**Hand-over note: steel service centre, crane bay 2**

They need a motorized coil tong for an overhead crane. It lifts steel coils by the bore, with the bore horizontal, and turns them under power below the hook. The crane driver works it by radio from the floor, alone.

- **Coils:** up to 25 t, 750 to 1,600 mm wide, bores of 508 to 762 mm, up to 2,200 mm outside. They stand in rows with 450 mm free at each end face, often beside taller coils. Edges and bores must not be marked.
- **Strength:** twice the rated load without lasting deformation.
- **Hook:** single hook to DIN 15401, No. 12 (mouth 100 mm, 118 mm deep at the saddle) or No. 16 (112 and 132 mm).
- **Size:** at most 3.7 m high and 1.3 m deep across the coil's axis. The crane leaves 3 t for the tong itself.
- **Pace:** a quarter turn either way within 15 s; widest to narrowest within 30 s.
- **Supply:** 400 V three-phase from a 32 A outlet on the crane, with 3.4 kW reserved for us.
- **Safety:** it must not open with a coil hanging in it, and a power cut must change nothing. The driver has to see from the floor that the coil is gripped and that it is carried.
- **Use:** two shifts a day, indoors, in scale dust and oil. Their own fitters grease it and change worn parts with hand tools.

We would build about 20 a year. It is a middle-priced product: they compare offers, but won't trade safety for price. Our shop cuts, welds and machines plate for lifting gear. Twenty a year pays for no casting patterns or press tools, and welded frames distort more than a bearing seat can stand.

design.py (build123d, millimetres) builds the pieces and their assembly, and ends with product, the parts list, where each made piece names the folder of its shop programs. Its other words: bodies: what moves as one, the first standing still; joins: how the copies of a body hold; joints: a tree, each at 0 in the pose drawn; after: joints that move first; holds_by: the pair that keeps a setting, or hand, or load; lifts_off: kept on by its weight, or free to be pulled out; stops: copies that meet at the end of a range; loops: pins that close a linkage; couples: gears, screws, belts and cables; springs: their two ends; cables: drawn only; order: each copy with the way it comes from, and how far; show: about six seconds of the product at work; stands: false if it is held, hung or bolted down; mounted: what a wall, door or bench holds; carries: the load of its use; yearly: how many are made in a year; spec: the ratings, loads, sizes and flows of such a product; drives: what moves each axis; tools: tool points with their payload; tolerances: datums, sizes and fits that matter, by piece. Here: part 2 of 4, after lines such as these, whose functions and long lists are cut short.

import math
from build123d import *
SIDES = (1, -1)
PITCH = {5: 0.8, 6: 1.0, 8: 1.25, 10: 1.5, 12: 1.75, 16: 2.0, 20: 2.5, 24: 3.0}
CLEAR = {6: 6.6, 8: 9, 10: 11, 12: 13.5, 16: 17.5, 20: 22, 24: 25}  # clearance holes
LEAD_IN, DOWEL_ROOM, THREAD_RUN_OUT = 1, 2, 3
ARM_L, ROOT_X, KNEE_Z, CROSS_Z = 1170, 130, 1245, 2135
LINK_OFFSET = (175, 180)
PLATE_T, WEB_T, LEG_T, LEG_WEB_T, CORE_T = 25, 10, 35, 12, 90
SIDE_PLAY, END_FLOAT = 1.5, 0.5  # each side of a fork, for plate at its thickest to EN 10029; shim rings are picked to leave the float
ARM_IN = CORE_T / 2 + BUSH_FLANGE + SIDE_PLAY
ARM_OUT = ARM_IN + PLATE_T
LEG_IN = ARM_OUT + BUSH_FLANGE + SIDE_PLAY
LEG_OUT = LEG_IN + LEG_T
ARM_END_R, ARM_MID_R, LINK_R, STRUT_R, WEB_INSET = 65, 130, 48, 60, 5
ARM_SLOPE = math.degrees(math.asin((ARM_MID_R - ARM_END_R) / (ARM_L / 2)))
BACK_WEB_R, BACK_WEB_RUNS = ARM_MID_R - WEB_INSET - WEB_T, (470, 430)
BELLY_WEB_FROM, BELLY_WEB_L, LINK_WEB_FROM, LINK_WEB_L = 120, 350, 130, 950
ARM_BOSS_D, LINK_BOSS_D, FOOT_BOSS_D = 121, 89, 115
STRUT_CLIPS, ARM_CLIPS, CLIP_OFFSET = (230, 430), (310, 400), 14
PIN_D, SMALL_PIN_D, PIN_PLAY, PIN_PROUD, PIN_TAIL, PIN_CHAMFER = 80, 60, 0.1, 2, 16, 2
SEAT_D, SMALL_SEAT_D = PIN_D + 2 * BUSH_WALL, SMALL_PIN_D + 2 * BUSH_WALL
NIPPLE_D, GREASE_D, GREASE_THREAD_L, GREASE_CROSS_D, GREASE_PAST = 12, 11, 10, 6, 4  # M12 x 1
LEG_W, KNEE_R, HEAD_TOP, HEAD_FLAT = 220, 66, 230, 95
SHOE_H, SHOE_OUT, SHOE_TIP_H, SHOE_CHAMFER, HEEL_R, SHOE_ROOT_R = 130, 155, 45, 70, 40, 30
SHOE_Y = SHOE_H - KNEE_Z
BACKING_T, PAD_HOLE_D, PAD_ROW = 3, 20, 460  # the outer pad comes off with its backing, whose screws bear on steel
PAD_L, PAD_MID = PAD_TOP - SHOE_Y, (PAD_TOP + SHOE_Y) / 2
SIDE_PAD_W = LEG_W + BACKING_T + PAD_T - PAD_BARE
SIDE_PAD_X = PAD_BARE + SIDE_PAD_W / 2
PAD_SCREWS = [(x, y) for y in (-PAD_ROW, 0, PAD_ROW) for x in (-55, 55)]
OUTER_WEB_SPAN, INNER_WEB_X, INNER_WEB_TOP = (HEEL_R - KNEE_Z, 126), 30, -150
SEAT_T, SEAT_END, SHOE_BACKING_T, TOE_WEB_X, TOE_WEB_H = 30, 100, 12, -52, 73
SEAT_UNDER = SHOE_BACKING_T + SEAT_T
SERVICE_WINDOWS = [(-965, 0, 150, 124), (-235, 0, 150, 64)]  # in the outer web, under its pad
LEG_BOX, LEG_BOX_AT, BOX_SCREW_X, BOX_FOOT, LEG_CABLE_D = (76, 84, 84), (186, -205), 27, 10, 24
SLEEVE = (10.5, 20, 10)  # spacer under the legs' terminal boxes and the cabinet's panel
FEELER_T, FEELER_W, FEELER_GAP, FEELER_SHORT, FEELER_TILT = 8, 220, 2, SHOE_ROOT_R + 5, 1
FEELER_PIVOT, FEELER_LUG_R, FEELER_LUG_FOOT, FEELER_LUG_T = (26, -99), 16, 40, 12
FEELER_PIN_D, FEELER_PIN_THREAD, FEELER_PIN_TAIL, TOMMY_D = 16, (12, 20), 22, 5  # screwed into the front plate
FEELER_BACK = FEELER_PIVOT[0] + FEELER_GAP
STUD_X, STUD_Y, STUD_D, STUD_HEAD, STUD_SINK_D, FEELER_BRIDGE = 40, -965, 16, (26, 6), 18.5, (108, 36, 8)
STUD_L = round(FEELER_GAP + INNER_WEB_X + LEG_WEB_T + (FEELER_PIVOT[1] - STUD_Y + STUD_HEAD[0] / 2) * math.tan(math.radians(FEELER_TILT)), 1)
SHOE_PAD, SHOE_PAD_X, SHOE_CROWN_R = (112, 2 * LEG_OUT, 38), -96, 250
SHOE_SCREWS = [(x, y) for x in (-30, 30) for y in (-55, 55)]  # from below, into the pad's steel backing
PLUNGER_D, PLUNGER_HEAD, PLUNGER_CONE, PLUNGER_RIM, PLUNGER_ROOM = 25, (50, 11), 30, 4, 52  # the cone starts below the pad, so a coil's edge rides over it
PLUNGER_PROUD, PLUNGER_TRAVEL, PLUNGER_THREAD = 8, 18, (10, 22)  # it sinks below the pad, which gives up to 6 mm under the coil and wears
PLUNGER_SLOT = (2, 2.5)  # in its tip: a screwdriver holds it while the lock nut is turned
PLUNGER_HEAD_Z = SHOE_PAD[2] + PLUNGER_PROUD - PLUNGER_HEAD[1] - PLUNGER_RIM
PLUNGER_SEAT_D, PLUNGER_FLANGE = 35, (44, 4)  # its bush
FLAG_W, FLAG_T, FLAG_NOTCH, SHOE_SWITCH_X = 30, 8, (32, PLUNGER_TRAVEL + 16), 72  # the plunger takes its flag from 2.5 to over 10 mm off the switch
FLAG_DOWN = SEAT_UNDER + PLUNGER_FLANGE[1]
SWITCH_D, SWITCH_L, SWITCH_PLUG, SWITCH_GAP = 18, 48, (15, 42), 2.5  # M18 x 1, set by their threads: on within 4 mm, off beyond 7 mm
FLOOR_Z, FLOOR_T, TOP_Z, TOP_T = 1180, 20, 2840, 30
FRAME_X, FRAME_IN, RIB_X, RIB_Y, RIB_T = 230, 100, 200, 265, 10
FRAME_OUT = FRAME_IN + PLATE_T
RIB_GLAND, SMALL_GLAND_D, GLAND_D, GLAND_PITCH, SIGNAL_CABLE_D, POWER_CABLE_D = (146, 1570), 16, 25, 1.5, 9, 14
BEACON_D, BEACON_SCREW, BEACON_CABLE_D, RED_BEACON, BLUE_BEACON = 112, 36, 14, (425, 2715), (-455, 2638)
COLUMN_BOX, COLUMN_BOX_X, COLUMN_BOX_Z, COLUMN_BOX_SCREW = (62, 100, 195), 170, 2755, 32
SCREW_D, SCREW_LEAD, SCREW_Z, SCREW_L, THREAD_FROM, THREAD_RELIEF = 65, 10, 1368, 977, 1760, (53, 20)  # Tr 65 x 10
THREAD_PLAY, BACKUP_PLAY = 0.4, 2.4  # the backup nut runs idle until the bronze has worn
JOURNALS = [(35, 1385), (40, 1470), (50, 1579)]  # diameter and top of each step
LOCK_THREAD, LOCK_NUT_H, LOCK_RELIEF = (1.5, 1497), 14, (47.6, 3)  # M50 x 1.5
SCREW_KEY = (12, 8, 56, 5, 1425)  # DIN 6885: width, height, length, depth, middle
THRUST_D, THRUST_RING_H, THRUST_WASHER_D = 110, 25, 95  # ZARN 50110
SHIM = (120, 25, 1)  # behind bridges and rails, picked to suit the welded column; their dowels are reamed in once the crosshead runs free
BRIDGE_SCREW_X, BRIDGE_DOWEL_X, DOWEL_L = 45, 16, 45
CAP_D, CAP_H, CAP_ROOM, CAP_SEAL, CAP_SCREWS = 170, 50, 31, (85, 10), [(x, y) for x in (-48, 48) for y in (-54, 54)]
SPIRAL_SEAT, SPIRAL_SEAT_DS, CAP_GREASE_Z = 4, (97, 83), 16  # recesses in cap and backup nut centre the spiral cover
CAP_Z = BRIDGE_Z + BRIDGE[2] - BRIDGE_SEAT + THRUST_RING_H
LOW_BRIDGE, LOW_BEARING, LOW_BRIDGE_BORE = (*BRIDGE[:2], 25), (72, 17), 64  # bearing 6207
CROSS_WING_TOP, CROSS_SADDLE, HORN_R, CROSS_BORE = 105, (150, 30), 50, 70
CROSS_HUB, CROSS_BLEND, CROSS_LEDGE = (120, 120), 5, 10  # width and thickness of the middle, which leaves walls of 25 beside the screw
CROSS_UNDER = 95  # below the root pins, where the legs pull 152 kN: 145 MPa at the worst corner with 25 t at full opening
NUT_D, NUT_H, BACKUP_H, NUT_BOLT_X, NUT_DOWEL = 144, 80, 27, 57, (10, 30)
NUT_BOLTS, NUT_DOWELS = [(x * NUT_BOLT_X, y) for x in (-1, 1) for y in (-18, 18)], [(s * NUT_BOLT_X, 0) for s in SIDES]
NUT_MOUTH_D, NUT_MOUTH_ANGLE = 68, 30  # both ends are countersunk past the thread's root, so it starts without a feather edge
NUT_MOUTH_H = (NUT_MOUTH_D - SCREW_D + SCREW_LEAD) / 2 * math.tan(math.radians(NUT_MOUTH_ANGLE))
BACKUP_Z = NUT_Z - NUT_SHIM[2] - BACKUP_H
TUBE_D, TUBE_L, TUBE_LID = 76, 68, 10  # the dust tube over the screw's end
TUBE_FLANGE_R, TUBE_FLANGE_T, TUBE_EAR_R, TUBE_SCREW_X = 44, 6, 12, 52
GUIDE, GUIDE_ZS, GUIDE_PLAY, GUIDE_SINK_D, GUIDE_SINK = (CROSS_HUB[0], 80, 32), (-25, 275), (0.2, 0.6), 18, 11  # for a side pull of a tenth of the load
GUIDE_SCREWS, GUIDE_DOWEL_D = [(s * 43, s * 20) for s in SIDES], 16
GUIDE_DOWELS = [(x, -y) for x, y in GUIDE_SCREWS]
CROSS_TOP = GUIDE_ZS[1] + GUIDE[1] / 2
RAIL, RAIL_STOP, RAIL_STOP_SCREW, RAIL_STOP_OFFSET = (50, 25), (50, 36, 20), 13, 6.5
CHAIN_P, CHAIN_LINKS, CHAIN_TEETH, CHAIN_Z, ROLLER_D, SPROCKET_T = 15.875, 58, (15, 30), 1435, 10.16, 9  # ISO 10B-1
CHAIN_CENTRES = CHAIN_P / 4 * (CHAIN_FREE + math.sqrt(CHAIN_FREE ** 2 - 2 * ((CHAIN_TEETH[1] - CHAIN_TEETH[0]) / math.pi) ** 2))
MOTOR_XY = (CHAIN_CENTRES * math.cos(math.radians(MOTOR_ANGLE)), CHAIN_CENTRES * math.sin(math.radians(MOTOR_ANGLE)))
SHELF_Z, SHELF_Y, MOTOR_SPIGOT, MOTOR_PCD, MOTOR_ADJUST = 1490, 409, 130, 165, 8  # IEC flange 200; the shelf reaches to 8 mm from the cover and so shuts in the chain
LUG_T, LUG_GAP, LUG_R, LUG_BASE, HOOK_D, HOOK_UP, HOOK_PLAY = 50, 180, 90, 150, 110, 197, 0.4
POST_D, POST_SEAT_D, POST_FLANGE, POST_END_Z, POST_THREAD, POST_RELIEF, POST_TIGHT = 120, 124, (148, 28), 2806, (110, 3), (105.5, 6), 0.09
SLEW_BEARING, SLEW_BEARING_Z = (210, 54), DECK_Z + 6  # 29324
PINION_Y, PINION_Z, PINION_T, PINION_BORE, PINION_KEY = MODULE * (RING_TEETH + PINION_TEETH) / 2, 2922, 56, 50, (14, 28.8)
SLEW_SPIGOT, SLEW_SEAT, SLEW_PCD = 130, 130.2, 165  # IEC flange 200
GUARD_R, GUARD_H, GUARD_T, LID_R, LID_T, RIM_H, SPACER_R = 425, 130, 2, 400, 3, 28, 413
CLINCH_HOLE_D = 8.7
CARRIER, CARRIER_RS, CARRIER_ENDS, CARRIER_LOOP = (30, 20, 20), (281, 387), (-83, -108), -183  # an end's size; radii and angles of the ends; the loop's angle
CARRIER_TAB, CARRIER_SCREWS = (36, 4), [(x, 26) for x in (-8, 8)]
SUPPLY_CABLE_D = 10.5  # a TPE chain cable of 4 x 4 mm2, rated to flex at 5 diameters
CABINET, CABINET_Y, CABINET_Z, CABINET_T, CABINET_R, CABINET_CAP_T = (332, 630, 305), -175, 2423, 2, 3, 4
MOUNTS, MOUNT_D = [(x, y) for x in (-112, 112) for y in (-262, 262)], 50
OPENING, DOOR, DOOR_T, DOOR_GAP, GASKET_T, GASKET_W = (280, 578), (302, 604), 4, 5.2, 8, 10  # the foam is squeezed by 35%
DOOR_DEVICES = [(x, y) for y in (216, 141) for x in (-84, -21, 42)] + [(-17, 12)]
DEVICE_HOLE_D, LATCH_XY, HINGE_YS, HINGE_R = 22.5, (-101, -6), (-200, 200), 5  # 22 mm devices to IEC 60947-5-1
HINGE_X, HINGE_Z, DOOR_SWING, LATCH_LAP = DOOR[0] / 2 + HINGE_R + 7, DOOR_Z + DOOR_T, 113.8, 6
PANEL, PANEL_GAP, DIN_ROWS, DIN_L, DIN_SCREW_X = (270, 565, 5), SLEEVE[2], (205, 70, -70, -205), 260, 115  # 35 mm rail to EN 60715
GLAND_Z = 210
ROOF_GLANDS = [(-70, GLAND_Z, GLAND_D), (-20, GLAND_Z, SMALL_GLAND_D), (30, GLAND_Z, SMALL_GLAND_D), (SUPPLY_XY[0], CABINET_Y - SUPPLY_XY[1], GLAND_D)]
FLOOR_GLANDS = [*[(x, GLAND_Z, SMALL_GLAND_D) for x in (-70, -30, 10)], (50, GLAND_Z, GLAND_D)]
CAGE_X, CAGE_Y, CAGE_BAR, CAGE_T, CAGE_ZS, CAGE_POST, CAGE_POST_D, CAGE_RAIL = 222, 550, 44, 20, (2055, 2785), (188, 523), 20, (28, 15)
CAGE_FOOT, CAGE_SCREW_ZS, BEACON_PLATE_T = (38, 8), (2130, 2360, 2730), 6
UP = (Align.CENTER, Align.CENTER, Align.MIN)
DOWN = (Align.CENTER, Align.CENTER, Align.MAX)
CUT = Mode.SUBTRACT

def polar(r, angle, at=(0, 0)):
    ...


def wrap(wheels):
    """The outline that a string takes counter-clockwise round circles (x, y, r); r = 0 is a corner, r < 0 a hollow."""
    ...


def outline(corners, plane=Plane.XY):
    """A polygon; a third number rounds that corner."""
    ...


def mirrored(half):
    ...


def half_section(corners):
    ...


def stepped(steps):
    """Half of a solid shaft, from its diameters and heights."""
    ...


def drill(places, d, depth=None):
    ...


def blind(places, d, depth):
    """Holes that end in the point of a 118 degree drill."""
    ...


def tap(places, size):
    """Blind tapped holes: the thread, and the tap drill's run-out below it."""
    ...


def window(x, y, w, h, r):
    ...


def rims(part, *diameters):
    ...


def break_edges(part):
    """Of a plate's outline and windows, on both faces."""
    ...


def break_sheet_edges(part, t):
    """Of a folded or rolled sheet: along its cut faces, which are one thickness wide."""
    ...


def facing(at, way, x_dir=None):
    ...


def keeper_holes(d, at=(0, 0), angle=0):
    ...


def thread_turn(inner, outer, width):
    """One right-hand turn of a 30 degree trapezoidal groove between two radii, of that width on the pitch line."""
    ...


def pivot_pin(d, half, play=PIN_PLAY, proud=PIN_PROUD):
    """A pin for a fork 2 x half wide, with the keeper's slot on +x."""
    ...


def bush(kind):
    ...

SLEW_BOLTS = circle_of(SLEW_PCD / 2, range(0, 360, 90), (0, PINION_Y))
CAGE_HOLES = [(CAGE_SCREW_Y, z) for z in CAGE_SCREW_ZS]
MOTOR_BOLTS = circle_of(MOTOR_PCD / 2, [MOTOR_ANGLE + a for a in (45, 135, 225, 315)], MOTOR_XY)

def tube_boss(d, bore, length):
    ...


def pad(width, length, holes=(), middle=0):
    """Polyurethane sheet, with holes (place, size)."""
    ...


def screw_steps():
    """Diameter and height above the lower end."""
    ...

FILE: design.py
def make_lead_screw():
    width, _, length, depth, middle = SCREW_KEY
    groove = thread_turn((SCREW_D - SCREW_LEAD - 1) / 2, SCREW_D / 2 + 0.5, SCREW_LEAD / 2)
    turns = range(THREAD_FROM - SCREW_LEAD - SCREW_Z, SCREW_L + SCREW_LEAD, SCREW_LEAD)
    with BuildPart() as part:
        revolve(Rot(0, 0, 90) * half_section([(0, 0), *[(d / 2, z) for d, z in screw_steps()], (0, SCREW_L)]), Axis.Z)
        with Locations(*[(0, 0, z) for z in turns]):
            add(groove, mode=CUT)
        with BuildSketch(Plane.YZ.offset(JOURNALS[1][0] / 2 - depth)):
            with Locations((0, middle - SCREW_Z)):
                SlotOverall(length, width, rotation=90)
        extrude(amount=width, mode=CUT)
    return part.part


def screw_nut(height, play, recess=0):
    groove = thread_turn((SCREW_D - SCREW_LEAD - 1) / 2, SCREW_D / 2 + 0.5, -(SCREW_LEAD / 2 + play))
    with BuildPart() as part:
        Cylinder(NUT_D / 2, height, align=UP)
        Box(NUT_D, CORE_T, height, align=UP, mode=Mode.INTERSECT)
        drill([Rot(0, 0, 90)], SCREW_D - SCREW_LEAD)
        if recess:
            drill([(0, 0)], recess, SPIRAL_SEAT)
        with Locations(Pos(0, 0, height) * Rot(0, 0, 90), facing((0, 0, SPIRAL_SEAT if recess else 0), (0, 0, -1), (0, 1, 0))):
            Cone((SCREW_D - SCREW_LEAD) / 2, NUT_MOUTH_D / 2, NUT_MOUTH_H, align=DOWN, mode=CUT)
        with Locations(*[(0, 0, z - SCREW_LEAD / 2) for z in range(-SCREW_LEAD, height + 2 * SCREW_LEAD, SCREW_LEAD)]):
            add(groove, mode=CUT)
        drill(NUT_BOLTS, CLEAR[12])
    return part.part


NUT_DOWEL_IN = NUT_DOWEL[1] / 2 + DOWEL_ROOM


def make_drive_nut():
    with BuildPart() as part:
        add(screw_nut(NUT_H, THREAD_PLAY))
        drill(NUT_DOWELS, NUT_DOWEL[0])  # right through, so that the reamer reaches the crosshead
    return part.part


def make_backup_nut():
    return screw_nut(BACKUP_H, BACKUP_PLAY, SPIRAL_SEAT_DS[1])


CROSS_ROOTS = [(s * ROOT_X, 0) for s in SIDES]
CROSS_HORNS = [(s * (ROOT_X + LINK_OFFSET[0]), LINK_OFFSET[1]) for s in SIDES]
CROSS_GUIDE_TAPS, CROSS_GUIDE_DOWELS = ([((x, z + s * y, (CORE_T + s * CROSS_HUB[1]) / 2), (0, 0, s)) for s in SIDES for z in GUIDE_ZS for x, y in holes] for holes in (GUIDE_SCREWS, GUIDE_DOWELS))
GUIDE_DOWEL_OUT = 23
CROSS_DOWEL_IN = DOWEL_L - GUIDE_DOWEL_OUT + DOWEL_ROOM
CROSS_NUT_TAPS, CROSS_NUT_DOWELS = ([((x, -CROSS_UNDER, CORE_T / 2 + y), (0, -1, 0)) for x, y in holes] for holes in (NUT_BOLTS, NUT_DOWELS))
CROSS_TUBE_TAPS = [((s * TUBE_SCREW_X, CROSS_TOP, CORE_T / 2), (0, 1, 0)) for s in SIDES]


def crosshead_outline():
    (x, r), tower = CROSS_SADDLE, CROSS_HUB[0] / 2 + CROSS_LEDGE
    right = [(*CROSS_ROOTS[0], CROSS_UNDER), (*CROSS_HORNS[0], HORN_R), (x, CROSS_WING_TOP + r, -r), (tower + r, CROSS_WING_TOP + r, -r), (tower, CROSS_TOP, 0)]
    return wrap(mirrored(right))


def crosshead_plan():
    """From above: the thick middle, and the wings as far as the nut's seat reaches."""
    x, step = CROSS_HUB[0] / 2, (CROSS_HUB[1] - CORE_T) / 2
    return outline(mirrored([(x, -step), (x, 0, CROSS_BLEND), (ROOT_X, 0), (ROOT_X, CORE_T), (x, CORE_T, CROSS_BLEND), (x, CORE_T + step)]), Plane.XZ)


def make_crosshead():
    with BuildPart() as wings:
        extrude(crosshead_outline(), amount=CORE_T)
        break_edges(wings)
    with BuildPart() as part:
        extrude(crosshead_outline(), amount=CROSS_HUB[1], both=True)
        extrude(crosshead_plan(), amount=2 * CROSS_TOP, both=True, mode=Mode.INTERSECT)
        add(wings.part)
        drill(CROSS_ROOTS, SEAT_D)
        drill(CROSS_HORNS, SMALL_SEAT_D)
        chamfer(rims(part, SEAT_D, SMALL_SEAT_D), LEAD_IN)
        drill([facing((0, 0, CORE_T / 2), (0, 1, 0))], CROSS_BORE)
        tap([facing(*t) for t in CROSS_GUIDE_TAPS], 10)
        blind([facing(*t) for t in CROSS_GUIDE_DOWELS], GUIDE_DOWEL_D, CROSS_DOWEL_IN)
        tap([facing(*t) for t in CROSS_NUT_TAPS], 12)
        blind([facing(*t) for t in CROSS_NUT_DOWELS], NUT_DOWEL[0], NUT_DOWEL_IN)
        tap([facing(*t) for t in CROSS_TUBE_TAPS], 8)
    return part.part


TUBE_SCREWS = [(s * TUBE_SCREW_X, 0) for s in SIDES]


def tube_flange():
    middle = (0, 0, TUBE_FLANGE_R)
    return wrap([(*TUBE_SCREWS[0], TUBE_EAR_R), middle, (*TUBE_SCREWS[1], TUBE_EAR_R), middle])


def make_dust_tube():
    """Grease from the nipple in its lid reaches the screw and the nut."""
    with BuildPart() as part:
        extrude(tube_flange(), amount=TUBE_FLANGE_T)
        Cylinder(TUBE_D / 2, TUBE_L, align=UP)
        drill([(0, 0)], CROSS_BORE, TUBE_L - TUBE_LID)
        drill([(0, 0)], NIPPLE_D)
        drill(TUBE_SCREWS, CLEAR[8])
    return part.part


RAIL_BACK = FRAME_IN - SHIM[2]
GUIDE_SLOT = (RAIL[0] + 2 * GUIDE_PLAY[0], CROSS_HUB[1] / 2 + GUIDE[2] - (RAIL_BACK - RAIL[1]) + GUIDE_PLAY[1])


def make_guide():
    with BuildPart() as part:
        Box(*GUIDE, align=UP)
        with Locations((0, 0, GUIDE[2])):
            Box(GUIDE_SLOT[0], GUIDE[1], GUIDE_SLOT[1], align=DOWN, mode=CUT)
        with Locations(*[(*p, GUIDE[2]) for p in GUIDE_SCREWS]):
            CounterBoreHole(CLEAR[10] / 2, GUIDE_SINK_D / 2, GUIDE_SINK)
        drill(GUIDE_DOWELS, GUIDE_DOWEL_D)
    return part.part


# ---------------------------------------------------------------- arms, links and struts

ARM_PIVOTS = [(0, 0), (ARM_L / 2, 0)]
ARM_KEEPER_HOLES = [p for at in ARM_PIVOTS for p in keeper_holes(PIN_D, at)]


def arm_plate(tapped):
    with BuildPart() as part:
        middle = (ARM_L / 2, 0, ARM_MID_R)
        extrude(wrap([(0, 0, ARM_END_R), middle, (ARM_L, 0, ARM_END_R), middle]), amount=PLATE_T)
        drill(ARM_PIVOTS, PIN_D)
        drill([(ARM_L, 0)], SEAT_D)
        chamfer(rims(part, PIN_D, SEAT_D), LEAD_IN)
        if tapped:
            drill(ARM_KEEPER_HOLES, 10)
        break_edges(part)
    return part.part


def make_arm_front_plate():
    return arm_plate(False)


def make_arm_rear_plate():
    return arm_plate(True)


BACK_WEB_CROWN = Pos(0, 0, BACK_WEB_R + WEB_T) * Rot(0, -2 * ARM_SLOPE, 0) * Pos(0, 0, -BACK_WEB_R)
BACK_WEB_CLIPS = [BACK_WEB_CROWN * Pos(x, CLIP_OFFSET) for x in ARM_CLIPS]


def make_arm_back_web():
    """Its root run lies on z = 0 toward -x; the bend follows the arm's crown."""
    hinge = Axis((0, 0, BACK_WEB_R + WEB_T), (0, -1, 0))
    with BuildPart() as part:
        Box(BACK_WEB_RUNS[0], 2 * ARM_IN, WEB_T, align=(Align.MAX, Align.CENTER, Align.MIN))
        end = part.faces().sort_by(Axis.X)[-1]
        revolve(end, hinge, 2 * ARM_SLOPE)
        extrude(end.rotate(hinge, 2 * ARM_SLOPE), amount=BACK_WEB_RUNS[1])
        drill(BACK_WEB_CLIPS, 6)
    return part.part


def strip(length, width, t):
    with BuildPart() as part:
        Box(length, width, t, align=(Align.MIN, Align.CENTER, Align.MIN))
        break_edges(part)
    return part.part


def make_arm_belly_web():
    return strip(BELLY_WEB_L, 2 * ARM_IN, WEB_T)


def make_arm_boss():
    return tube_boss(ARM_BOSS_D, SEAT_D, 2 * ARM_IN)


def link_bar(tapped):
    with BuildPart() as part:
        extrude(wrap([(0, 0, LINK_R), (ARM_L, 0, LINK_R)]), amount=PLATE_T)
        drill([(0, 0)], SMALL_PIN_D)
        drill([(ARM_L, 0)], SMALL_SEAT_D)
        chamfer(rims(part, SMALL_PIN_D, SMALL_SEAT_D), LEAD_IN)
        if tapped:
            drill(keeper_holes(SMALL_PIN_D), 10)
        break_edges(part)
    return part.part


def make_link_front_bar():
    return link_bar(False)


def make_link_rear_bar():
    return link_bar(True)


def make_link_web():
    return strip(LINK_WEB_L, 2 * ARM_IN, WEB_T)


def make_link_boss():
    return tube_boss(LINK_BOSS_D, SMALL_SEAT_D, 2 * ARM_IN)


STRUT_TAPS = [((x, STRUT_R, CORE_T / 2 + CLIP_OFFSET), (0, 1, 0)) for x in STRUT_CLIPS]


def strut_outline():
    return wrap([(0, 0, STRUT_R), (ARM_L / 2, 0, STRUT_R)])


def make_strut():
    with BuildPart() as part:
        extrude(strut_outline(), amount=CORE_T)
        drill(ARM_PIVOTS, SEAT_D)
        chamfer(rims(part, SEAT_D), LEAD_IN)
        tap([facing(*t) for t in STRUT_TAPS], 6)
        break_edges(part)
    return part.part


def make_large_bush():
    return bush("large")


def make_small_bush():
    return bush("small")


PINS = {"Arm pin": (PIN_D, ARM_OUT, 0), "Knee pin": (PIN_D, LEG_OUT, 30), "Foot pin": (PIN_D, FRAME_OUT, 0),
        "Link pin": (SMALL_PIN_D, ARM_OUT, 0), "Leg pin": (SMALL_PIN_D, LEG_OUT, 30)}  # size, half the fork, and where the grease comes out between the bushes


def greased_pin(name):
    d, half, outlet = PINS[name]
    end = half + PIN_TAIL
    with BuildPart() as part:
        add(pivot_pin(d, half))
        blind([(0, 0, end)], GREASE_D, end - outlet + GREASE_PAST)
        drill([(0, 0, end)], NIPPLE_D, GREASE_THREAD_L)
        drill([facing((0, d / 2, outlet), (0, 1, 0))], GREASE_CROSS_D, d / 2)
    return part.part


def make_arm_pin():
    return greased_pin("Arm pin")


def make_knee_pin():
    return greased_pin("Knee pin")


def make_foot_pin():
    return greased_pin("Foot pin")


def make_link_pin():
    return greased_pin("Link pin")


def make_leg_pin():
    return greased_pin("Leg pin")


# ---------------------------------------------------------------- legs

LEG_BOX_HOLES = [(LEG_BOX_AT[0], LEG_BOX_AT[1] + s * BOX_SCREW_X) for s in SIDES]
LEG_KEEPER_HOLES = keeper_holes(PIN_D) + keeper_holes(SMALL_PIN_D, LINK_OFFSET, -90)
WEB_PAD_HOLES = [(PAD_MID + y, x) for x, y in PAD_SCREWS]
SHOE_PAD_HOLES = [(SHOE_PAD_X + x, y) for x, y in SHOE_SCREWS]


def leg_outline():
    blend = 10
    return wrap([(SHOE_CHAMFER - SHOE_OUT, -KNEE_Z, 0), (LEG_W - HEEL_R, HEEL_R - KNEE_Z, HEEL_R), (LEG_W - 8, HEAD_TOP - 8, 8), (LEG_W - HEAD_FLAT, HEAD_TOP, 0), (0, 0, KNEE_R),
                 (-blend, -math.sqrt((KNEE_R + blend) ** 2 - blend ** 2) - 1, -blend), (-SHOE_ROOT_R, SHOE_Y + SHOE_ROOT_R, -SHOE_ROOT_R), (-SHOE_OUT, SHOE_Y, 0), (-SHOE_OUT, SHOE_Y - SHOE_TIP_H, 0)])


def leg_plate(rear):
    with BuildPart() as part:
        extrude(leg_outline(), amount=LEG_T)
        drill([(0, 0)], PIN_D)
        drill([LINK_OFFSET], SMALL_PIN_D)
        chamfer(rims(part, PIN_D, SMALL_PIN_D), LEAD_IN)
        drill([FEELER_PIVOT], FEELER_PIN_D if rear else FEELER_PIN_THREAD[0])
        if rear:
            drill(LEG_KEEPER_HOLES, 10)
            drill(LEG_BOX_HOLES, 8)
            drill([LEG_BOX_AT], GLAND_D)
        break_edges(part)
    return part.part


def make_leg_front_plate():
    return leg_plate(False)


def make_leg_rear_plate():
    return leg_plate(True)


def leg_web(low, high):
    """x is the height from the knee."""
    return outline([(low, -LEG_IN), (high, -LEG_IN), (high, LEG_IN), (low, LEG_IN)])


def make_outer_web():
    with BuildPart() as part:
        extrude(leg_web(*OUTER_WEB_SPAN), amount=LEG_WEB_T)
        for opening in SERVICE_WINDOWS:
            window(*opening, 20)
        drill(WEB_PAD_HOLES, 8)
        break_edges(part)
    return part.part


def make_inner_web():
    with BuildPart() as part:
        extrude(leg_web(SHOE_Y - SHOE_BACKING_T, INNER_WEB_TOP), amount=LEG_WEB_T)
        drill([(STUD_Y, s * STUD_X) for s in SIDES], CLEAR[STUD_D])
    return part.part


def make_toe_web():
    """Its notch keeps the plunger's flag from turning."""
    top = SHOE_Y - SEAT_UNDER
    with BuildPart() as part:
        extrude(leg_web(top - TOE_WEB_H, top), amount=LEG_WEB_T)
        window(top, 0, 2 * FLAG_NOTCH[1], FLAG_NOTCH[0], 3)
    return part.part


def make_shoe_seat():
    with BuildPart() as part:
        extrude(leg_web(-SHOE_OUT, SEAT_END), amount=SEAT_T)
        drill(SHOE_PAD_HOLES, CLEAR[10])
        drill([(SHOE_PAD_X, 0)], PLUNGER_SEAT_D)
        chamfer(rims(part, PLUNGER_SEAT_D), LEAD_IN)
        drill([(SHOE_SWITCH_X, 0)], SWITCH_D)
        break_edges(part)
    return part.part


FEELER_L, FEELER_MID = PAD_L - FEELER_SHORT, FEELER_SHORT / 2
FEELER_STUD_HOLES = [(s * STUD_X, STUD_Y - PAD_MID) for s in SIDES]
OUTER_PAD_HOLES, FEELER_PAD_HOLES = ([(p, PAD_HOLE_D) for p in screws] for screws in (PAD_SCREWS, FEELER_STUD_HOLES))


def rear_pad_holes(side):
    """For the terminal box's spacers and cables, and the feeler's pin."""
    sizes = (SLEEVE[1] + 1, SLEEVE[1] + 1, LEG_CABLE_D, FEELER_PIN_D + 2)
    return [((side * (SIDE_PAD_X - x), y - PAD_MID), d) for (x, y), d in zip([*LEG_BOX_HOLES, LEG_BOX_AT, FEELER_PIVOT], sizes)]


def make_front_pad():
    return pad(SIDE_PAD_W, PAD_L)


def make_right_rear_pad():
    return pad(SIDE_PAD_W, PAD_L, rear_pad_holes(1))


def make_left_rear_pad():
    return pad(SIDE_PAD_W, PAD_L, rear_pad_holes(-1))


def make_outer_pad():
    return pad(2 * LEG_OUT, PAD_L, OUTER_PAD_HOLES)


def make_outer_backing():
    with BuildPart() as part:
        Box(2 * LEG_OUT, PAD_L, BACKING_T, align=UP)
        drill(PAD_SCREWS, CLEAR[8])
    return part.part


def make_feeler_pad():
    return pad(FEELER_W, FEELER_L, FEELER_PAD_HOLES, FEELER_MID)


def make_feeler_plate():
    with BuildPart() as part:
        with Locations((0, FEELER_MID)):
            Box(FEELER_W, FEELER_L, FEELER_T, align=UP)
        with Locations(*[(*p, FEELER_T) for p in FEELER_STUD_HOLES]):
            CounterSinkHole(CLEAR[8] / 2, STUD_SINK_D / 2, counter_sink_angle=90)
        break_edges(part)
    return part.part


def make_feeler_lug():
    with BuildPart() as part:
        extrude(wrap([(-FEELER_BACK, -FEELER_LUG_FOOT / 2, 0), (0, 0, FEELER_LUG_R), (-FEELER_BACK, FEELER_LUG_FOOT / 2, 0)]), amount=FEELER_LUG_T)
        drill([(0, 0)], FEELER_PIN_D)
    return part.part


FEELER_PIN_L = LEG_IN + LEG_OUT + FEELER_PIN_TAIL
TOMMY_Z = FEELER_PIN_L - TOMMY_D - 2


def threaded_end(size, length, z=0):
    """Diameter and height of a stud with its relief, under a shoulder at z."""
    core, relief = size - 1.5 * PITCH[size], z - THREAD_RUN_OUT
    return [(size - 2, z - length), (size, z - length + 1), (size, relief), (core, relief), (core, z)]


def feeler_pin_steps():
    d = FEELER_PIN_D - PIN_PLAY
    return [*threaded_end(*FEELER_PIN_THREAD), (d - 1, 0), (d, 0.5), (d, FEELER_PIN_L - LEAD_IN), (d - 2 * LEAD_IN, FEELER_PIN_L)]


def make_feeler_pin():
    with BuildPart() as part:
        revolve(stepped(feeler_pin_steps()), Axis.Z)
        drill([facing((0, 0, TOMMY_Z), (1, 0, 0))], TOMMY_D)
    return part.part


def make_feeler_stud():
    """A sleeve between feeler and bridge; its head rests on the inner web."""
    d, h = STUD_HEAD
    with BuildPart() as part:
        Cylinder(STUD_D / 2, STUD_L, align=UP)
        with Locations((0, 0, STUD_L)):
            Cylinder(d / 2, h, align=UP)
        ends = part.edges().filter_by(GeomType.CIRCLE).sort_by(Axis.Z)
        chamfer([ends[0], ends[-1]], LEAD_IN)
        drill([(0, 0)], CLEAR[8])
    return part.part


def make_feeler_bridge():
    """Carries the switch, which looks back at the inner web and leaves it as the feeler is pressed."""
    with BuildPart() as part:
        with BuildSketch():
            RectangleRounded(*FEELER_BRIDGE[:2], 6)
        extrude(amount=FEELER_BRIDGE[2])
        drill([(s * STUD_X, 0) for s in SIDES], 8)
        drill([(0, 0)], SWITCH_D)
    return part.part


def make_shoe_pad():
    """Crowned for a coil bore of 508 mm or more."""
    with BuildPart() as part:
        Box(*SHOE_PAD, align=UP)
        with Locations((0, 0, SHOE_PAD[2] - SHOE_CROWN_R)):
            Cylinder(SHOE_CROWN_R, 2 * SHOE_PAD[0], rotation=(0, 90, 0), mode=Mode.INTERSECT)
        drill([(0, 0)], PLUNGER_ROOM)
    return part.part


def make_shoe_backing():
    """Lies between the leg's plates, level with their toes."""
    with BuildPart() as part:
        with BuildSketch():
            RectangleRounded(SHOE_PAD[0], 2 * (LEG_IN - SIDE_PLAY), 4)
        extrude(amount=SHOE_BACKING_T)
        drill([(0, 0)], PLUNGER_ROOM)
        drill(SHOE_SCREWS, 10)
    return part.part


def plunger_steps():
    """Diameter and height above the toes."""
    (head, cone), stem, top = PLUNGER_HEAD, PLUNGER_D - PIN_PLAY, SHOE_PAD[2] + PLUNGER_PROUD
    flat = round(head - 2 * cone / math.tan(math.radians(PLUNGER_CONE)))
    return [*threaded_end(*PLUNGER_THREAD, -FLAG_DOWN), (stem - 2 * LEAD_IN, -FLAG_DOWN), (stem, LEAD_IN - FLAG_DOWN), (stem, PLUNGER_HEAD_Z), (head, PLUNGER_HEAD_Z), (head, top - cone), (flat, top)]


def make_load_plunger():
    with BuildPart() as part:
        revolve(stepped(plunger_steps()), Axis.Z)
        with Locations((0, 0, -FLAG_DOWN - PLUNGER_THREAD[1])):
            Box(PLUNGER_D, *PLUNGER_SLOT, align=UP, mode=CUT)
    return part.part


def make_plunger_bush():
    return bush("plunger")


def make_plunger_flag():
    with BuildPart() as part:
        with BuildSketch(), Locations((-FLAG_W / 2, 0)):
            RectangleRounded(SHOE_SWITCH_X - SHOE_PAD_X + FLAG_W, FLAG_W, 4, align=(Align.MIN, Align.CENTER))
        extrude(amount=FLAG_T)
        drill([(0, 0)], CLEAR[PLUNGER_THREAD[0]])
    return part.part


FEELER_SPRING_L = round(STUD_L - LEG_WEB_T - STUD_HEAD[0] * math.tan(math.radians(FEELER_TILT)), 1)
SPRINGS = {"Feeler spring": (23, 2, FEELER_SPRING_L, 67, 7), "Plunger spring": (44, 3, SHOE_BACKING_T + PLUNGER_HEAD_Z, 62, 4)}  # outside, wire, fitted, free, coils


def make_feeler_spring():
    d, wire, fitted, *_ = SPRINGS["Feeler spring"]
    return tube_boss(d, d - 2 * wire, fitted)


def make_plunger_spring():
    d, wire, fitted, *_ = SPRINGS["Plunger spring"]
    return tube_boss(d, d - 2 * wire, fitted)


# ---------------------------------------------------------------- cabinet and cage; the cabinet's back lies on z = 0, and y is up

BEACON_GROMMET = (BLUE_BEACON[1] - CABINET_Z, CABINET_Y - BLUE_BEACON[0])
DIN_HOLES = [(s * DIN_SCREW_X, y) for y in DIN_ROWS for s in SIDES]

def cabinet_half():
    """A face of the cabinet on z = 0, with one side folded up at +x."""
    (w, h, depth), t = CABINET, CABINET_T
    with BuildPart() as part:
        extrude(half_section([(-w / 2, 0), (w / 2, 0, CABINET_R + t), (w / 2, depth), (w / 2 - t, depth), (w / 2 - t, t, CABINET_R), (-w / 2, t)]), amount=h / 2, both=True)
    return part.part


def make_cabinet_shell():
    with BuildPart() as part:
        add(cabinet_half())
        drill(MOUNTS, CLEAR[10])
        drill([facing((CABINET[0] / 2, *BEACON_GROMMET), (1, 0, 0))], BEACON_CABLE_D, 2 * CABINET_T)
        break_sheet_edges(part, CABINET_T)
    return part.part


def cabinet_cap(glands):
    w = CABINET[0] / 2 - CABINET_T
    with BuildPart() as part:
        extrude(outline([(-w, CABINET_T), (w, CABINET_T, CABINET_R + 0.5), (w, CABINET[2]), (-w, CABINET[2], CABINET_R + 0.5)]), amount=CABINET_CAP_T)
        for x, z, d in glands:
            drill([(x, z)], d)
    return part.part


def make_cabinet_roof():
    return cabinet_cap(ROOF_GLANDS)


def make_cabinet_floor():
    return cabinet_cap(FLOOR_GLANDS)


def make_cabinet_front():
    with BuildPart() as part:
        add(cabinet_half())
        window(0, 0, *OPENING, 5)
        break_sheet_edges(part, CABINET_T)
    return part.part


def make_cabinet_door():
    with BuildPart() as part:
        with BuildSketch():
            RectangleRounded(*DOOR, 4)
        extrude(amount=DOOR_T)
        drill(DOOR_DEVICES + [LATCH_XY], DEVICE_HOLE_D)
        break_edges(part)
    return part.part


def make_door_gasket():
    w, h = DOOR[0] - 2, DOOR[1] - 6
    with BuildPart() as part:
        with BuildSketch():
            RectangleRounded(w, h, 6)
            RectangleRounded(w - 2 * GASKET_W, h - 2 * GASKET_W, 3, mode=CUT)
        extrude(amount=GASKET_T)  # its free thickness
    return part.part


def make_mounting_panel():
    with BuildPart() as part:
        with BuildSketch():
            RectangleRounded(*PANEL[:2], 4)
        extrude(amount=PANEL[2])
        drill(MOUNTS, CLEAR[10])
        drill(DIN_HOLES, 5)
    return part.part


def make_cage_frame():
    inner, lap, back = CAGE_X - CAGE_BAR, RIB_X + CAGE_FOOT[1], CAGE_FOOT[0] - RIB_Y
    right = [(CAGE_X, -CAGE_Y, 30), (CAGE_X, back, 5), (lap, back), (lap, -RIB_Y), (inner, -RIB_Y), (inner, CAGE_BAR - CAGE_Y, 8)]
    with BuildPart() as part:
        extrude(outline(mirrored(right)), amount=CAGE_T)
        break_edges(part)
    return part.part


CAGE_POST_L = CAGE_ZS[1] - CAGE_ZS[0] - CAGE_T
CAGE_RAIL_L = CAGE_POST[1] - CAGE_POST_D / 2 - RIB_Y


def make_cage_post():
    with BuildPart() as part:
        Cylinder(CAGE_POST_D / 2, CAGE_POST_L, align=UP)
    return part.part


def make_cage_rail():
    with BuildPart() as part:
        Box(*CAGE_RAIL, CAGE_RAIL_L, align=UP)
    return part.part


def make_cage_foot():
    with BuildPart() as part:
        extrude(outline([(RIB_Y - CAGE_FOOT[0], CAGE_ZS[0]), (RIB_Y, CAGE_ZS[0]), (RIB_Y, CAGE_ZS[1] + CAGE_T), (RIB_Y - CAGE_FOOT[0], CAGE_ZS[1] + CAGE_T)]), amount=CAGE_FOOT[1])
        drill(CAGE_HOLES, CLEAR[8])
        break_edges(part)
    return part.part


def make_beacon_plate():
    edge = CAGE_POST_D / 2 - CAGE_POST[1] - BLUE_BEACON[0]
    with BuildPart() as part:
        extrude(wrap([(edge, -40, 0), (0, 0, BEACON_D / 2), (edge, 40, 0)]), amount=BEACON_PLATE_T)
        drill([(0, s * BEACON_SCREW) for s in SIDES], CLEAR[6])
        drill([(0, 0)], BEACON_CABLE_D)
    return part.part


# ---------------------------------------------------------------- bought parts

CAP_HEADS = {6: (10, 5), 8: (13, 6), 10: (16, 8), 12: (18, 10), 16: (24, 14)}  # ISO 4762: head and socket
HEX_HEADS = {10: (16, 6.4), 16: (24, 10), 20: (30, 12.5), 24: (36, 15)}  # ISO 4017: across flats and height
ROUND_HEADS = {5: (9.5, 3.7, 2.5), 6: (10.5, 3.3, 4), 8: (14, 4.4, 5)}  # ISO 7045 and 7380: head, height and socket
SUNK_HEAD_D = 17.92  # ISO 10642 M8


def hexagon(across_flats, height, z=0, mode=Mode.ADD):
    add(extrude(Pos(0, 0, z) * Face(Wire.make_polygon([(*polar(across_flats / math.sqrt(3), 60 * k), 0) for k in range(6)])), amount=height, mode=Mode.PRIVATE), mode=mode)


def turned(corners):
    with BuildPart() as part:
        revolve(half_section(corners), Axis.Z)
    return part.part


def shank(d, length):
    return [(0, -length), (d / 2 - 0.6, -length), (d / 2, 0.6 - length)]


def cap_screw(d, length):
    head, socket = CAP_HEADS[d]
    with BuildPart() as part:
        add(turned([*shank(d, length), (d / 2, 0), (head / 2, 0), (head / 2, 0.9 * d), (head / 2 - 0.1 * d, d), (0, d)]))
        hexagon(socket, d, 0.45 * d, CUT)
    return part.part


def hex_bolt(d, length):
    with BuildPart() as part:
        add(turned([*shank(d, length), (d / 2, 0), (0, 0)]))
        hexagon(*HEX_HEADS[d])
    return part.part


def button_screw(d, length):
    head, height, socket = ROUND_HEADS[d]
    with BuildPart() as part:
        add(turned([*shank(d, length), (d / 2, 0), (head / 2, 0), (head / 2, 0.2 * height), (0.42 * head, 0.6 * height), (0.26 * head, height), (0, height)]))
        hexagon(socket, height, 0.4 * height, CUT)
    return part.part


def sunk_screw(length):
    with BuildPart() as part:
        add(turned([*shank(8, length), (4, 4 - SUNK_HEAD_D / 2), (SUNK_HEAD_D / 2, 0), (0, 0)]))
        hexagon(5, 4, -3.5, CUT)
    return part.part


def set_screw(d, length):
    with BuildPart() as part:
        add(turned([*shank(d, length), (d / 2, 0), (0, 0)]))
        hexagon(d / 2, d, -0.8 * d, CUT)
    return part.part


def hex_nut(d, across_flats, height, collar=0):
    with BuildPart() as part:
        hexagon(across_flats, height)
        if collar:
            Cylinder(across_flats / 2 - 0.5, height + collar, align=UP)
        drill([(0, 0)], d)
    return part.part


def ring(bore, d, height):
    return tube_boss(d, bore, height)


def dowel(d, length):
    return turned([(0, 0), (0.4 * d, 0), (d / 2, 0.1 * d), (d / 2, length - 0.1 * d), (0.4 * d, length), (0, length)])


def fitting(d, length, across_flats, height, bore=0, dome=0):
    """Threaded below z = 0, a hexagon above: grease nipples and cable glands."""
    with BuildPart() as part:
        Cylinder(d / 2, length, align=DOWN)
        hexagon(across_flats, height)
        if dome:
            Cylinder(0.47 * across_flats, dome, align=UP)
            fillet(part.edges().sort_by(Axis.Z)[-1], 0.15 * across_flats)
        drill([(0, 0)], bore)
    return part.part


def gland(d, cable):
    return fitting(d, 8, 29, 6, cable + 0.2, 30) if d == GLAND_D else fitting(d, 8, 19, 5, cable + 0.2, 22)


def proximity_switch():
    """The sensing face is on z = 0; its lead's keyed M12 plug is screwed on behind."""
    r, end = SWITCH_PLUG[0] / 2, SWITCH_L + SWITCH_PLUG[1]
    return turned([(0, 0), (SWITCH_D / 2, 0), (SWITCH_D / 2, SWITCH_L), (r, SWITCH_L), (r, end - 12), (4, end), (0, end)])


def clinch_nut():
    """Its shank lies in the sheet below z = 0."""
    return turned([(3, -0.9), (CLINCH_HOLE_D / 2, -0.9), (CLINCH_HOLE_D / 2, 0), (5.5, 0), (5.5, 4), (3, 4)])


def carrier_end():
    """The cable runs along x, and is clamped in it; the tab reaches toward +y."""
    with BuildPart() as part:
        Box(*CARRIER, align=UP)
        Box(CARRIER[0], *CARRIER_TAB, align=(Align.CENTER, Align.MIN, Align.MIN))
        drill([facing((0, 0, CARRIER[2] / 2 + 1), (1, 0, 0))], SUPPLY_CABLE_D + 0.2)
        drill(CARRIER_SCREWS, CLEAR[6])
    return part.part


EARTH_FOOT, EARTH_LUG_T, EARTH_LUG_END = 1, 1, (19, 0, 2.75)


def earth_stud():
    return turned([(0, 0), (4.5, 0), (4.5, EARTH_FOOT), (3, EARTH_FOOT), (3, 12), (0, 12)])


def earth_lug():
    with BuildPart() as part:
        extrude(wrap([(0, 0, 6), (10, 0, 2)]), amount=EARTH_LUG_T)
        with Locations(facing(EARTH_LUG_END, (1, 0, 0))):
            Cylinder(2.6, 11, align=DOWN)
        drill([(0, 0)], 6.4)
    return part.part


def housed_box(size, screw_x):
    """A moulded box with a lid seam and two screw wells."""
    with BuildPart() as part:
        Box(*size, align=UP)
        fillet(part.edges().filter_by(Axis.Z), 8)
        chamfer(part.edges().group_by(Axis.Z)[-1], 3)
        with BuildSketch(Plane.XY.offset(0.75 * size[2])):
            Rectangle(size[0] + 2, size[1] + 2)
            RectangleRounded(size[0] - 3, size[1] - 3, 7, mode=CUT)
        extrude(amount=1.5, mode=CUT)
        with Locations(*[(s * screw_x, 0, size[2]) for s in SIDES]):
            CounterBoreHole(4.5, 8, size[2] - BOX_FOOT)
    return part.part


def column_box():
    with BuildPart() as part:
        Box(*COLUMN_BOX, align=UP)
        fillet(part.edges().filter_by(Axis.X), 6)
        drill([(0, s * COLUMN_BOX_SCREW) for s in SIDES], 8, 18)
    return part.part


INLET_W, INLET_DEPTH, INLET_NOSE = 140, 56, (70, 170, 19)


def supply_inlet():
    """On the lug's face: z outward, y up from the hook pin."""
    d, length, tilt = INLET_NOSE
    with BuildPart() as part:
        extrude(outline([(-172, 0), (68, 0), (68, 20), (10, INLET_DEPTH - 6), (-40, INLET_DEPTH + 4), (-172, INLET_DEPTH)], Plane.YZ), amount=INLET_W / 2, both=True)
        with Locations(Pos(0, -124, INLET_DEPTH - 12) * Rot(-tilt, 0, 0)):
            add(turned([(0, 0), (d / 2 + 8, 0), (d / 2 + 8, 0.45 * length), (d / 2 - 4, 0.5 * length), (d / 2 - 4, 0.6 * length), (d / 2, 0.6 * length), (d / 2, length - 14), (d / 2 - 12, length), (0, length)]))
        with Locations(*[(*p, 2 * length) for p in keeper_holes(HOOK_D, angle=-90)]):
            CounterBoreHole(5.5, 9, 2 * length - BOX_FOOT)
    return part.part


BEACON_BASE_H, LENS_THREAD, LENS_NECK = 52, 98, 8  # the lens screws into its base


def beacon_base():
    with BuildPart() as part:
        add(turned([(0, 0), (BEACON_D / 2, 0), (BEACON_D / 2, BEACON_BASE_H - 6), (BEACON_D / 2 - 4, BEACON_BASE_H), (0, BEACON_BASE_H)]))
        drill([(0, 0, BEACON_BASE_H)], LENS_THREAD, LENS_NECK + 4)
        drill([(0, s * BEACON_SCREW) for s in SIDES], 6, 20)
    return part.part


def beacon_lens():
    r, h = BEACON_D / 2 - 5, 76
    ribs = [(r - 1.5 * (k % 2), 7 * k) for k in range(8)]
    return turned([*ribs, (r - 2, h, 22), (0, h), (0, -LENS_NECK), (LENS_THREAD / 2, -LENS_NECK), (LENS_THREAD / 2, 0)])


def slew_shaft_washer():
    """The lower ring of the 29324, with its rollers."""
    return turned([(POST_D / 2, 0), (95, 0), (95, 14), (72, 44), (POST_D / 2, 44)])


def slew_housing_washer():
    r, h = SLEW_BEARING[0] / 2, SLEW_BEARING[1]
    return turned([(95, 14), (r, 22), (r, h), (72, h), (72, 44)])


THRUST_H = JOURNALS[2][1] - LOCK_THREAD[1]
THRUST_RING_Z = (THRUST_H - THRUST_RING_H) / 2


def thrust_inner():
    r, w, low = JOURNALS[2][0] / 2, THRUST_WASHER_D / 2, THRUST_RING_Z
    return turned([(r, 0), (w - 8, 0), (w, 8), (w, low), (r + 7, low), (r + 7, THRUST_H - low), (w, THRUST_H - low), (w, THRUST_H - 8), (w - 8, THRUST_H), (r, THRUST_H)])


FOOT_RACE = (JOURNALS[0][0] + LOW_BEARING[0]) / 4, 5.5  # radius of the ball track and of a ball


def foot_bearing(bore, d, balls=0, track=0):
    """A ring of the foot bearing: the inner one with the row of balls, the outer one with their track."""
    with BuildPart() as part:
        add(ring(bore, d, LOW_BEARING[1]))
        with Locations((0, 0, LOW_BEARING[1] / 2)):
            Torus(FOOT_RACE[0], balls or track, mode=Mode.ADD if balls else CUT)
    return part.part


def slotted_nut():
    with BuildPart() as part:
        add(ring(JOURNALS[2][0], 70, LOCK_NUT_H))
        with PolarLocations(35, 4):
            Box(5, 6, LOCK_NUT_H, align=UP, mode=CUT)
    return part.part


def parallel_key():
    width, height, length, *_ = SCREW_KEY
    with BuildPart() as part:
        with BuildSketch(Plane.YZ):
            SlotOverall(length, width, rotation=90)
        extrude(amount=height)
    return part.part


def keyway(width, reach):
    Box(reach, width, 400, align=(Align.MIN, Align.CENTER, Align.CENTER), mode=CUT)


LIMITER_HUB_D, LIMITER_D = 65, 127
LIMITER_LOW, LIMITER_HIGH = JOURNALS[0][1] - CHAIN_Z, JOURNALS[1][1] - CHAIN_Z


def limiter_hub():
    """With its upper lining; z = 0 is the chain's plane."""
    bore, hub, face = JOURNALS[1][0] / 2, LIMITER_HUB_D / 2, SPROCKET_T / 2
    with BuildPart() as part:
        add(turned([(bore, LIMITER_LOW), (bore + 4, LIMITER_LOW), (bore + 4, LIMITER_LOW + 3), (hub, LIMITER_LOW + 3), (hub, face), (LIMITER_D / 2, face), (LIMITER_D / 2, face + 14), (hub, face + 20), (hub, LIMITER_HIGH), (bore, LIMITER_HIGH)]))
        keyway(SCREW_KEY[0], bore + 3.3)
    return part.part


def limiter_pack():
    """Lower lining, pressure plate, disc spring and adjusting nut."""
    hub, face = LIMITER_HUB_D / 2, -SPROCKET_T / 2
    with BuildPart() as part:
        add(turned([(hub, face), (LIMITER_D / 2, face), (LIMITER_D / 2, face - 10), (LIMITER_D / 2 - 4, face - 10), (LIMITER_D / 2 - 4, face - 13), (hub + 8, face - 20), (hub, face - 20)]))
        hexagon(85, 16, face - 36)
        drill([(0, 0)], LIMITER_HUB_D)
    return part.part


def pitch_radius(teeth):
    return CHAIN_P / 2 / math.sin(math.pi / teeth)


def sprocket(teeth, bore, hub=None):
    r = pitch_radius(teeth)
    with BuildPart() as part:
        with BuildSketch():
            Circle(r + 4.5)
            with PolarLocations(r, teeth):
                add(wrap([(0, 0, ROLLER_D / 2 + 0.05), (6, 0, 7.6)]), mode=CUT)
        extrude(amount=SPROCKET_T / 2, both=True)
        if hub:
            Cylinder(hub[0] / 2, hub[1], align=UP)
            keyway(8, bore / 2 + 3.3)
            drill([facing((0, -hub[0] / 2, hub[1] - 10), (0, -1, 0))], 8, hub[0] / 2)
        drill([(0, 0)], bore)
    return part.part


def chain_rollers():
    """Each roller's place with the motor on +x."""
    small, large = map(pitch_radius, CHAIN_TEETH)
    leave = math.degrees(math.acos((large - small) / CHAIN_CENTRES))
    straight = math.sqrt(CHAIN_CENTRES ** 2 - (large - small) ** 2)
    on_large, on_small = (360 - 2 * leave) * CHAIN_TEETH[1] / 360, 2 * leave * CHAIN_TEETH[0] / 360
    run = (CHAIN_LINKS - on_large - on_small) / 2
    places = []
    for k in range(CHAIN_LINKS):
        s, way = min(k, CHAIN_LINKS - k), 1 if k <= CHAIN_LINKS / 2 else -1
        if s <= on_large / 2:
            x, y = polar(large, 180 - s * 360 / CHAIN_TEETH[1])
        elif s <= on_large / 2 + run:
            x, y = polar((s - on_large / 2) / run * straight, leave - 90, polar(large, leave))
        else:
            x, y = polar(small, (CHAIN_LINKS / 2 - s) * 360 / CHAIN_TEETH[0], (CHAIN_CENTRES, 0))
        places.append((x, way * y))
    return places


def roller_chain():
    band = lambda grow: wrap([(0, 0, pitch_radius(CHAIN_TEETH[1]) + grow), (CHAIN_CENTRES, 0, pitch_radius(CHAIN_TEETH[0]) + grow)])
    with BuildPart() as part:
        with Locations(*chain_rollers()):
            Cylinder(ROLLER_D / 2, SPROCKET_T + 9)
        for s in SIDES:
            with BuildSketch(Plane.XY.offset(s * (SPROCKET_T / 2 + 0.4))):
                add(band(7))
                add(band(-7), mode=CUT)
            extrude(amount=s * 3.2)
    return part.part


MOTOR_SHAFT_D, MOTOR_SHAFT_L, SPROCKET_HUB, MOTOR_BOX_TOP = 30, 60, (50, 30), 330
MOTOR_BOX_XY = (FLOOR_GLANDS[3][0], CABINET_Y - GLAND_Z)


def grip_gearmotor():
    """Flange face on z = 0: gearbox, finned motor, brake and fan cowl."""
    box = Vector(*MOTOR_BOX_XY) - Vector(*MOTOR_XY)
    with BuildPart() as part:
        add(turned([(MOTOR_SHAFT_D / 2 + 0.1, -3.5), (MOTOR_SPIGOT / 2, -3.5), (MOTOR_SPIGOT / 2, 0), (100, 0), (100, 18), (60, 22), (74, 60), (78, 170), (84, 170), (84, 186), (72, 186),
                    (72, 390), (88, 390), (88, 575, 18), (0, 575), (0, 60), (MOTOR_SHAFT_D / 2 + 0.1, 60)]))
        with Locations((0, 0, 195)), PolarLocations(78, 24):
            Box(16, 3, 186, align=UP)
        with Locations((box.X + 15, box.Y + 14, MOTOR_BOX_TOP)):
            Box(100, 76, 110, align=DOWN)
        drill([(x - MOTOR_XY[0], y - MOTOR_XY[1]) for x, y in MOTOR_BOLTS], 10, 18)
    return part.part


def keyed_shaft(d, low, high, key, key_span):
    with BuildPart() as part:
        with Locations((0, 0, low)):
            Cylinder(d / 2, high - low, align=UP)
        with Locations((0, 0, key_span[0])):
            Box(key[1], key[0], key_span[1] - key_span[0], align=(Align.MIN, Align.CENTER, Align.MIN))
    return part.part


SLEW_MOTOR_Y, SLEW_MOTOR_Z = 92, -292


def slew_gearmotor():
    """Flange face on z = 0: worm box with slip clutch, helical stage, and the brake motor under them."""
    shaft = PINION_BORE / 2 + 5.1
    along = facing((-108, SLEW_MOTOR_Y, SLEW_MOTOR_Z), (1, 0, 0))
    with BuildPart() as part:
        add(turned([(0, 3.5), (SLEW_SPIGOT / 2, 3.5), (SLEW_SPIGOT / 2, 0), (100, 0), (100, -16), (70, -20), (70, -36), (96, -42), (96, -165), (60, -172), (60, -196), (0, -196)]))
        with Locations((-10, SLEW_MOTOR_Y, -104)):
            Cylinder(48, 200, rotation=(0, 90, 0))
        extrude(Plane.YZ.offset(-172) * wrap([(SLEW_MOTOR_Y, -104, 62), (SLEW_MOTOR_Y, SLEW_MOTOR_Z, 84)]), amount=64)
        with Locations(along):
            add(turned([(0, 0), (66, 0), (66, 160), (80, 160), (80, 288, 14), (0, 288)]))
            with Locations((0, 0, 6)), PolarLocations(71, 20):
                Box(14, 3, 148, align=UP)
        with Locations((-20, SLEW_MOTOR_Y - 90, SLEW_MOTOR_Z)):
            Box(100, 60, 90)
        drill([(0, 0, 0)], 2 * shaft, 100)
        drill([(x, y - PINION_Y, 0) for x, y in SLEW_BOLTS], 10, 16)
    return part.part


def slew_shaft():
    """z = 0 is the shoulder under the pinion."""
    with BuildPart() as part:
        Cylinder(PINION_BORE / 2 + 5, PINION_Z - TOP_Z + 100, align=DOWN)
        add(keyed_shaft(PINION_BORE, 0, PINION_T - 1, (PINION_KEY[0], PINION_KEY[1] - 0.3), (3, PINION_T - 4)))
        drill([(0, 0, PINION_T)], 16, 38)
    return part.part


COVER_SPRING_Z = CAP_Z + CAP_H - SPIRAL_SEAT
COVER_SPRING_L = BACKUP_Z + SPIRAL_SEAT - COVER_SPRING_Z


def spiral_cover():
    turns = 8
    outside = [(48 - k, COVER_SPRING_L * (k + up) / turns) for k in range(turns) for up in (0, 1)]
    return turned([*outside, *[(r - 1.6, z + (z and z < COVER_SPRING_L) * -4) for r, z in reversed(outside)]])


def cable_clip():
    with BuildPart() as part:
        with BuildSketch(Plane.YZ):
            with Locations((-CLIP_OFFSET, 8)):
                Circle(8)
            with Locations((-3.5, 1)):
                Rectangle(21, 2)
            with Locations((-CLIP_OFFSET, 8)):
                Circle(5.5, mode=CUT)
        extrude(amount=7, both=True)
        drill([(0, 0)], 6.6)
    return part.part


def lid_spacer():
    with BuildPart() as part:
        add(turned([*shank(8, 16), (4, 0), (GUARD_R - GUARD_T - SPACER_R - 0.1, 0), (GUARD_R - GUARD_T - SPACER_R - 0.1, GUARD_H), (0, GUARD_H)]))
        drill([(0, 0, GUARD_H)], 6, 16)
    return part.part


MOUNT_H = -CABINET_Y - FRAME_OUT


def rubber_mount():
    r = MOUNT_D / 2
    with BuildPart() as part:
        add(turned([*shank(10, 20), (5, 0), (r, 0), (r, 4), (r - 3, MOUNT_H / 2, 40), (r, MOUNT_H - 4), (r, MOUNT_H), (0, MOUNT_H)]))
        drill([(0, 0, MOUNT_H)], 10, 14)
    return part.part


def grommet(d, t, bore, lip=0.8, head=4):
    """Snaps into a sheet that lies below z = 0."""
    r = d / 2
    return turned([(bore / 2, head), (r + 3, head), (r + 5, 0), (r, 0), (r, -t), (r + lip, -t), (r - 1, -t - 3), (bore / 2, -t - 3)])


def din_rail():
    with BuildPart() as part:
        extrude(outline(mirrored([(13.5, 0), (13.5, 6.5), (17.5, 6.5), (17.5, 7.5), (12.5, 7.5), (12.5, 1)]), Plane.YZ), amount=DIN_L / 2, both=True)
        drill([(s * DIN_SCREW_X, 0) for s in SIDES], 5.5)
    return part.part


# name: what it is, (width, height, depth), grams, and each copy's row and place along it
SWITCHGEAR = {
    "Phase relay": ("phase sequence and phase loss relay 3 x 400 V", (18, 85, 66), 80, [(0, -118)]),
    "Upper terminals": ("terminal strip, 24 poles 4 mm2 with earth terminals", (150, 50, 52), 300, [(0, -30)]),
    "Breaker": ("circuit breaker 3 poles 400 V C16", (54, 85, 72), 380, [(0, 77)]),
    "Control breaker": ("circuit breaker 1 pole 24 V DC C4", (18, 85, 72), 120, [(0, 118)]),
    "Power supply": ("power supply 400 V to 24 V 5 A", (50, 100, 115), 650, [(1, -103)]),
    "Controller": ("programmable controller 24 V, 24 inputs and 16 outputs", (130, 90, 86), 700, [(1, -7)]),
    "Interlock relays": ("relay module, 6 slim interlock relays 24 V", (38, 90, 76), 210, [(1, 81)]),
    "Safety relay": ("safety relay 24 V, two channels", (23, 100, 112), 220, [(1, 116)]),
    "Reversing contactor": ("reversing contactor pair 400 V 9 A, coils 24 V, interlocked", (90, 78, 94), 950, [(2, -83), (2, 83)]),
    "Main contactor": ("contactor 3 poles 400 V 18 A, coil 24 V", (45, 78, 94), 480, [(2, -13)]),
    "Brake rectifier": ("brake rectifier 400 V to 180 V 1 A, with DC-side switch-off", (23, 76, 70), 110, [(3, -71), (2, 24)]),
    "Overload relay": ("overload relay 400 V 2.5 to 4 A", (45, 70, 78), 160, [(3, -106), (3, 106)]),
    "Lower terminals": ("terminal strip, 22 poles 4 mm2 with earth terminals", (140, 50, 52), 280, [(3, 12)]),
}


def rail_device(name):
    w, h, depth = SWITCHGEAR[name][1]
    catch = [(16.3, 7.5), (16.3, 19), (17.5, 19), (17.5, 6.5), (16.9, 6.5), (17.9, 4), (18.7, 4), (18.7, 19), (20, 19), (20, 7.5)]  # for a 35 mm rail to EN 60715
    half = [*catch, (h / 2, 7.5), (h / 2, 0.7 * depth), (0.3 * h, 0.7 * depth), (0.3 * h, depth)]
    with BuildPart() as part:
        extrude(outline(mirrored(half), Plane.YZ), amount=w / 2, both=True)
    return part.part


DEVICE_NECK = 14


def door_device(head, height):
    """The head of a 22 mm lamp or button, on the door's face."""
    return turned([(0, -DEVICE_NECK), (11, -DEVICE_NECK), (11, 0), (15, 0), (15, 7), (head / 2, 7.5), (head / 2, height, 2), (0, height)])


def contact_block():
    with BuildPart() as part:
        Box(30, 40, 45, align=DOWN)
        drill([(0, 0)], 22, DEVICE_NECK)
    return part.part


HINGE_HALF = 30


def hinge_pin_half():
    """Its axis is y; the rib reaches back to the cabinet's front."""
    with BuildPart() as part:
        with Locations(Rot(90, 0, 0)):
            Cylinder(HINGE_R, HINGE_HALF, align=UP)
            Cylinder(3, 18, align=DOWN)
        Box(4, HINGE_HALF, DOOR_GAP + DOOR_T, align=(Align.CENTER, Align.MAX, Align.MAX))
    return part.part


def hinge_socket_half():
    with BuildPart() as part:
        with Locations(Rot(90, 0, 0)):
            Cylinder(HINGE_R, HINGE_HALF, align=DOWN)
        Box(HINGE_X - DOOR[0] / 2, HINGE_HALF, DOOR_T, align=(Align.MAX, Align.MIN, Align.MAX))
        drill([Rot(90, 0, 0)], 6.1, 20)
    return part.part


LATCH_DEPTH = DOOR_T + DOOR_GAP + CABINET_T + 10
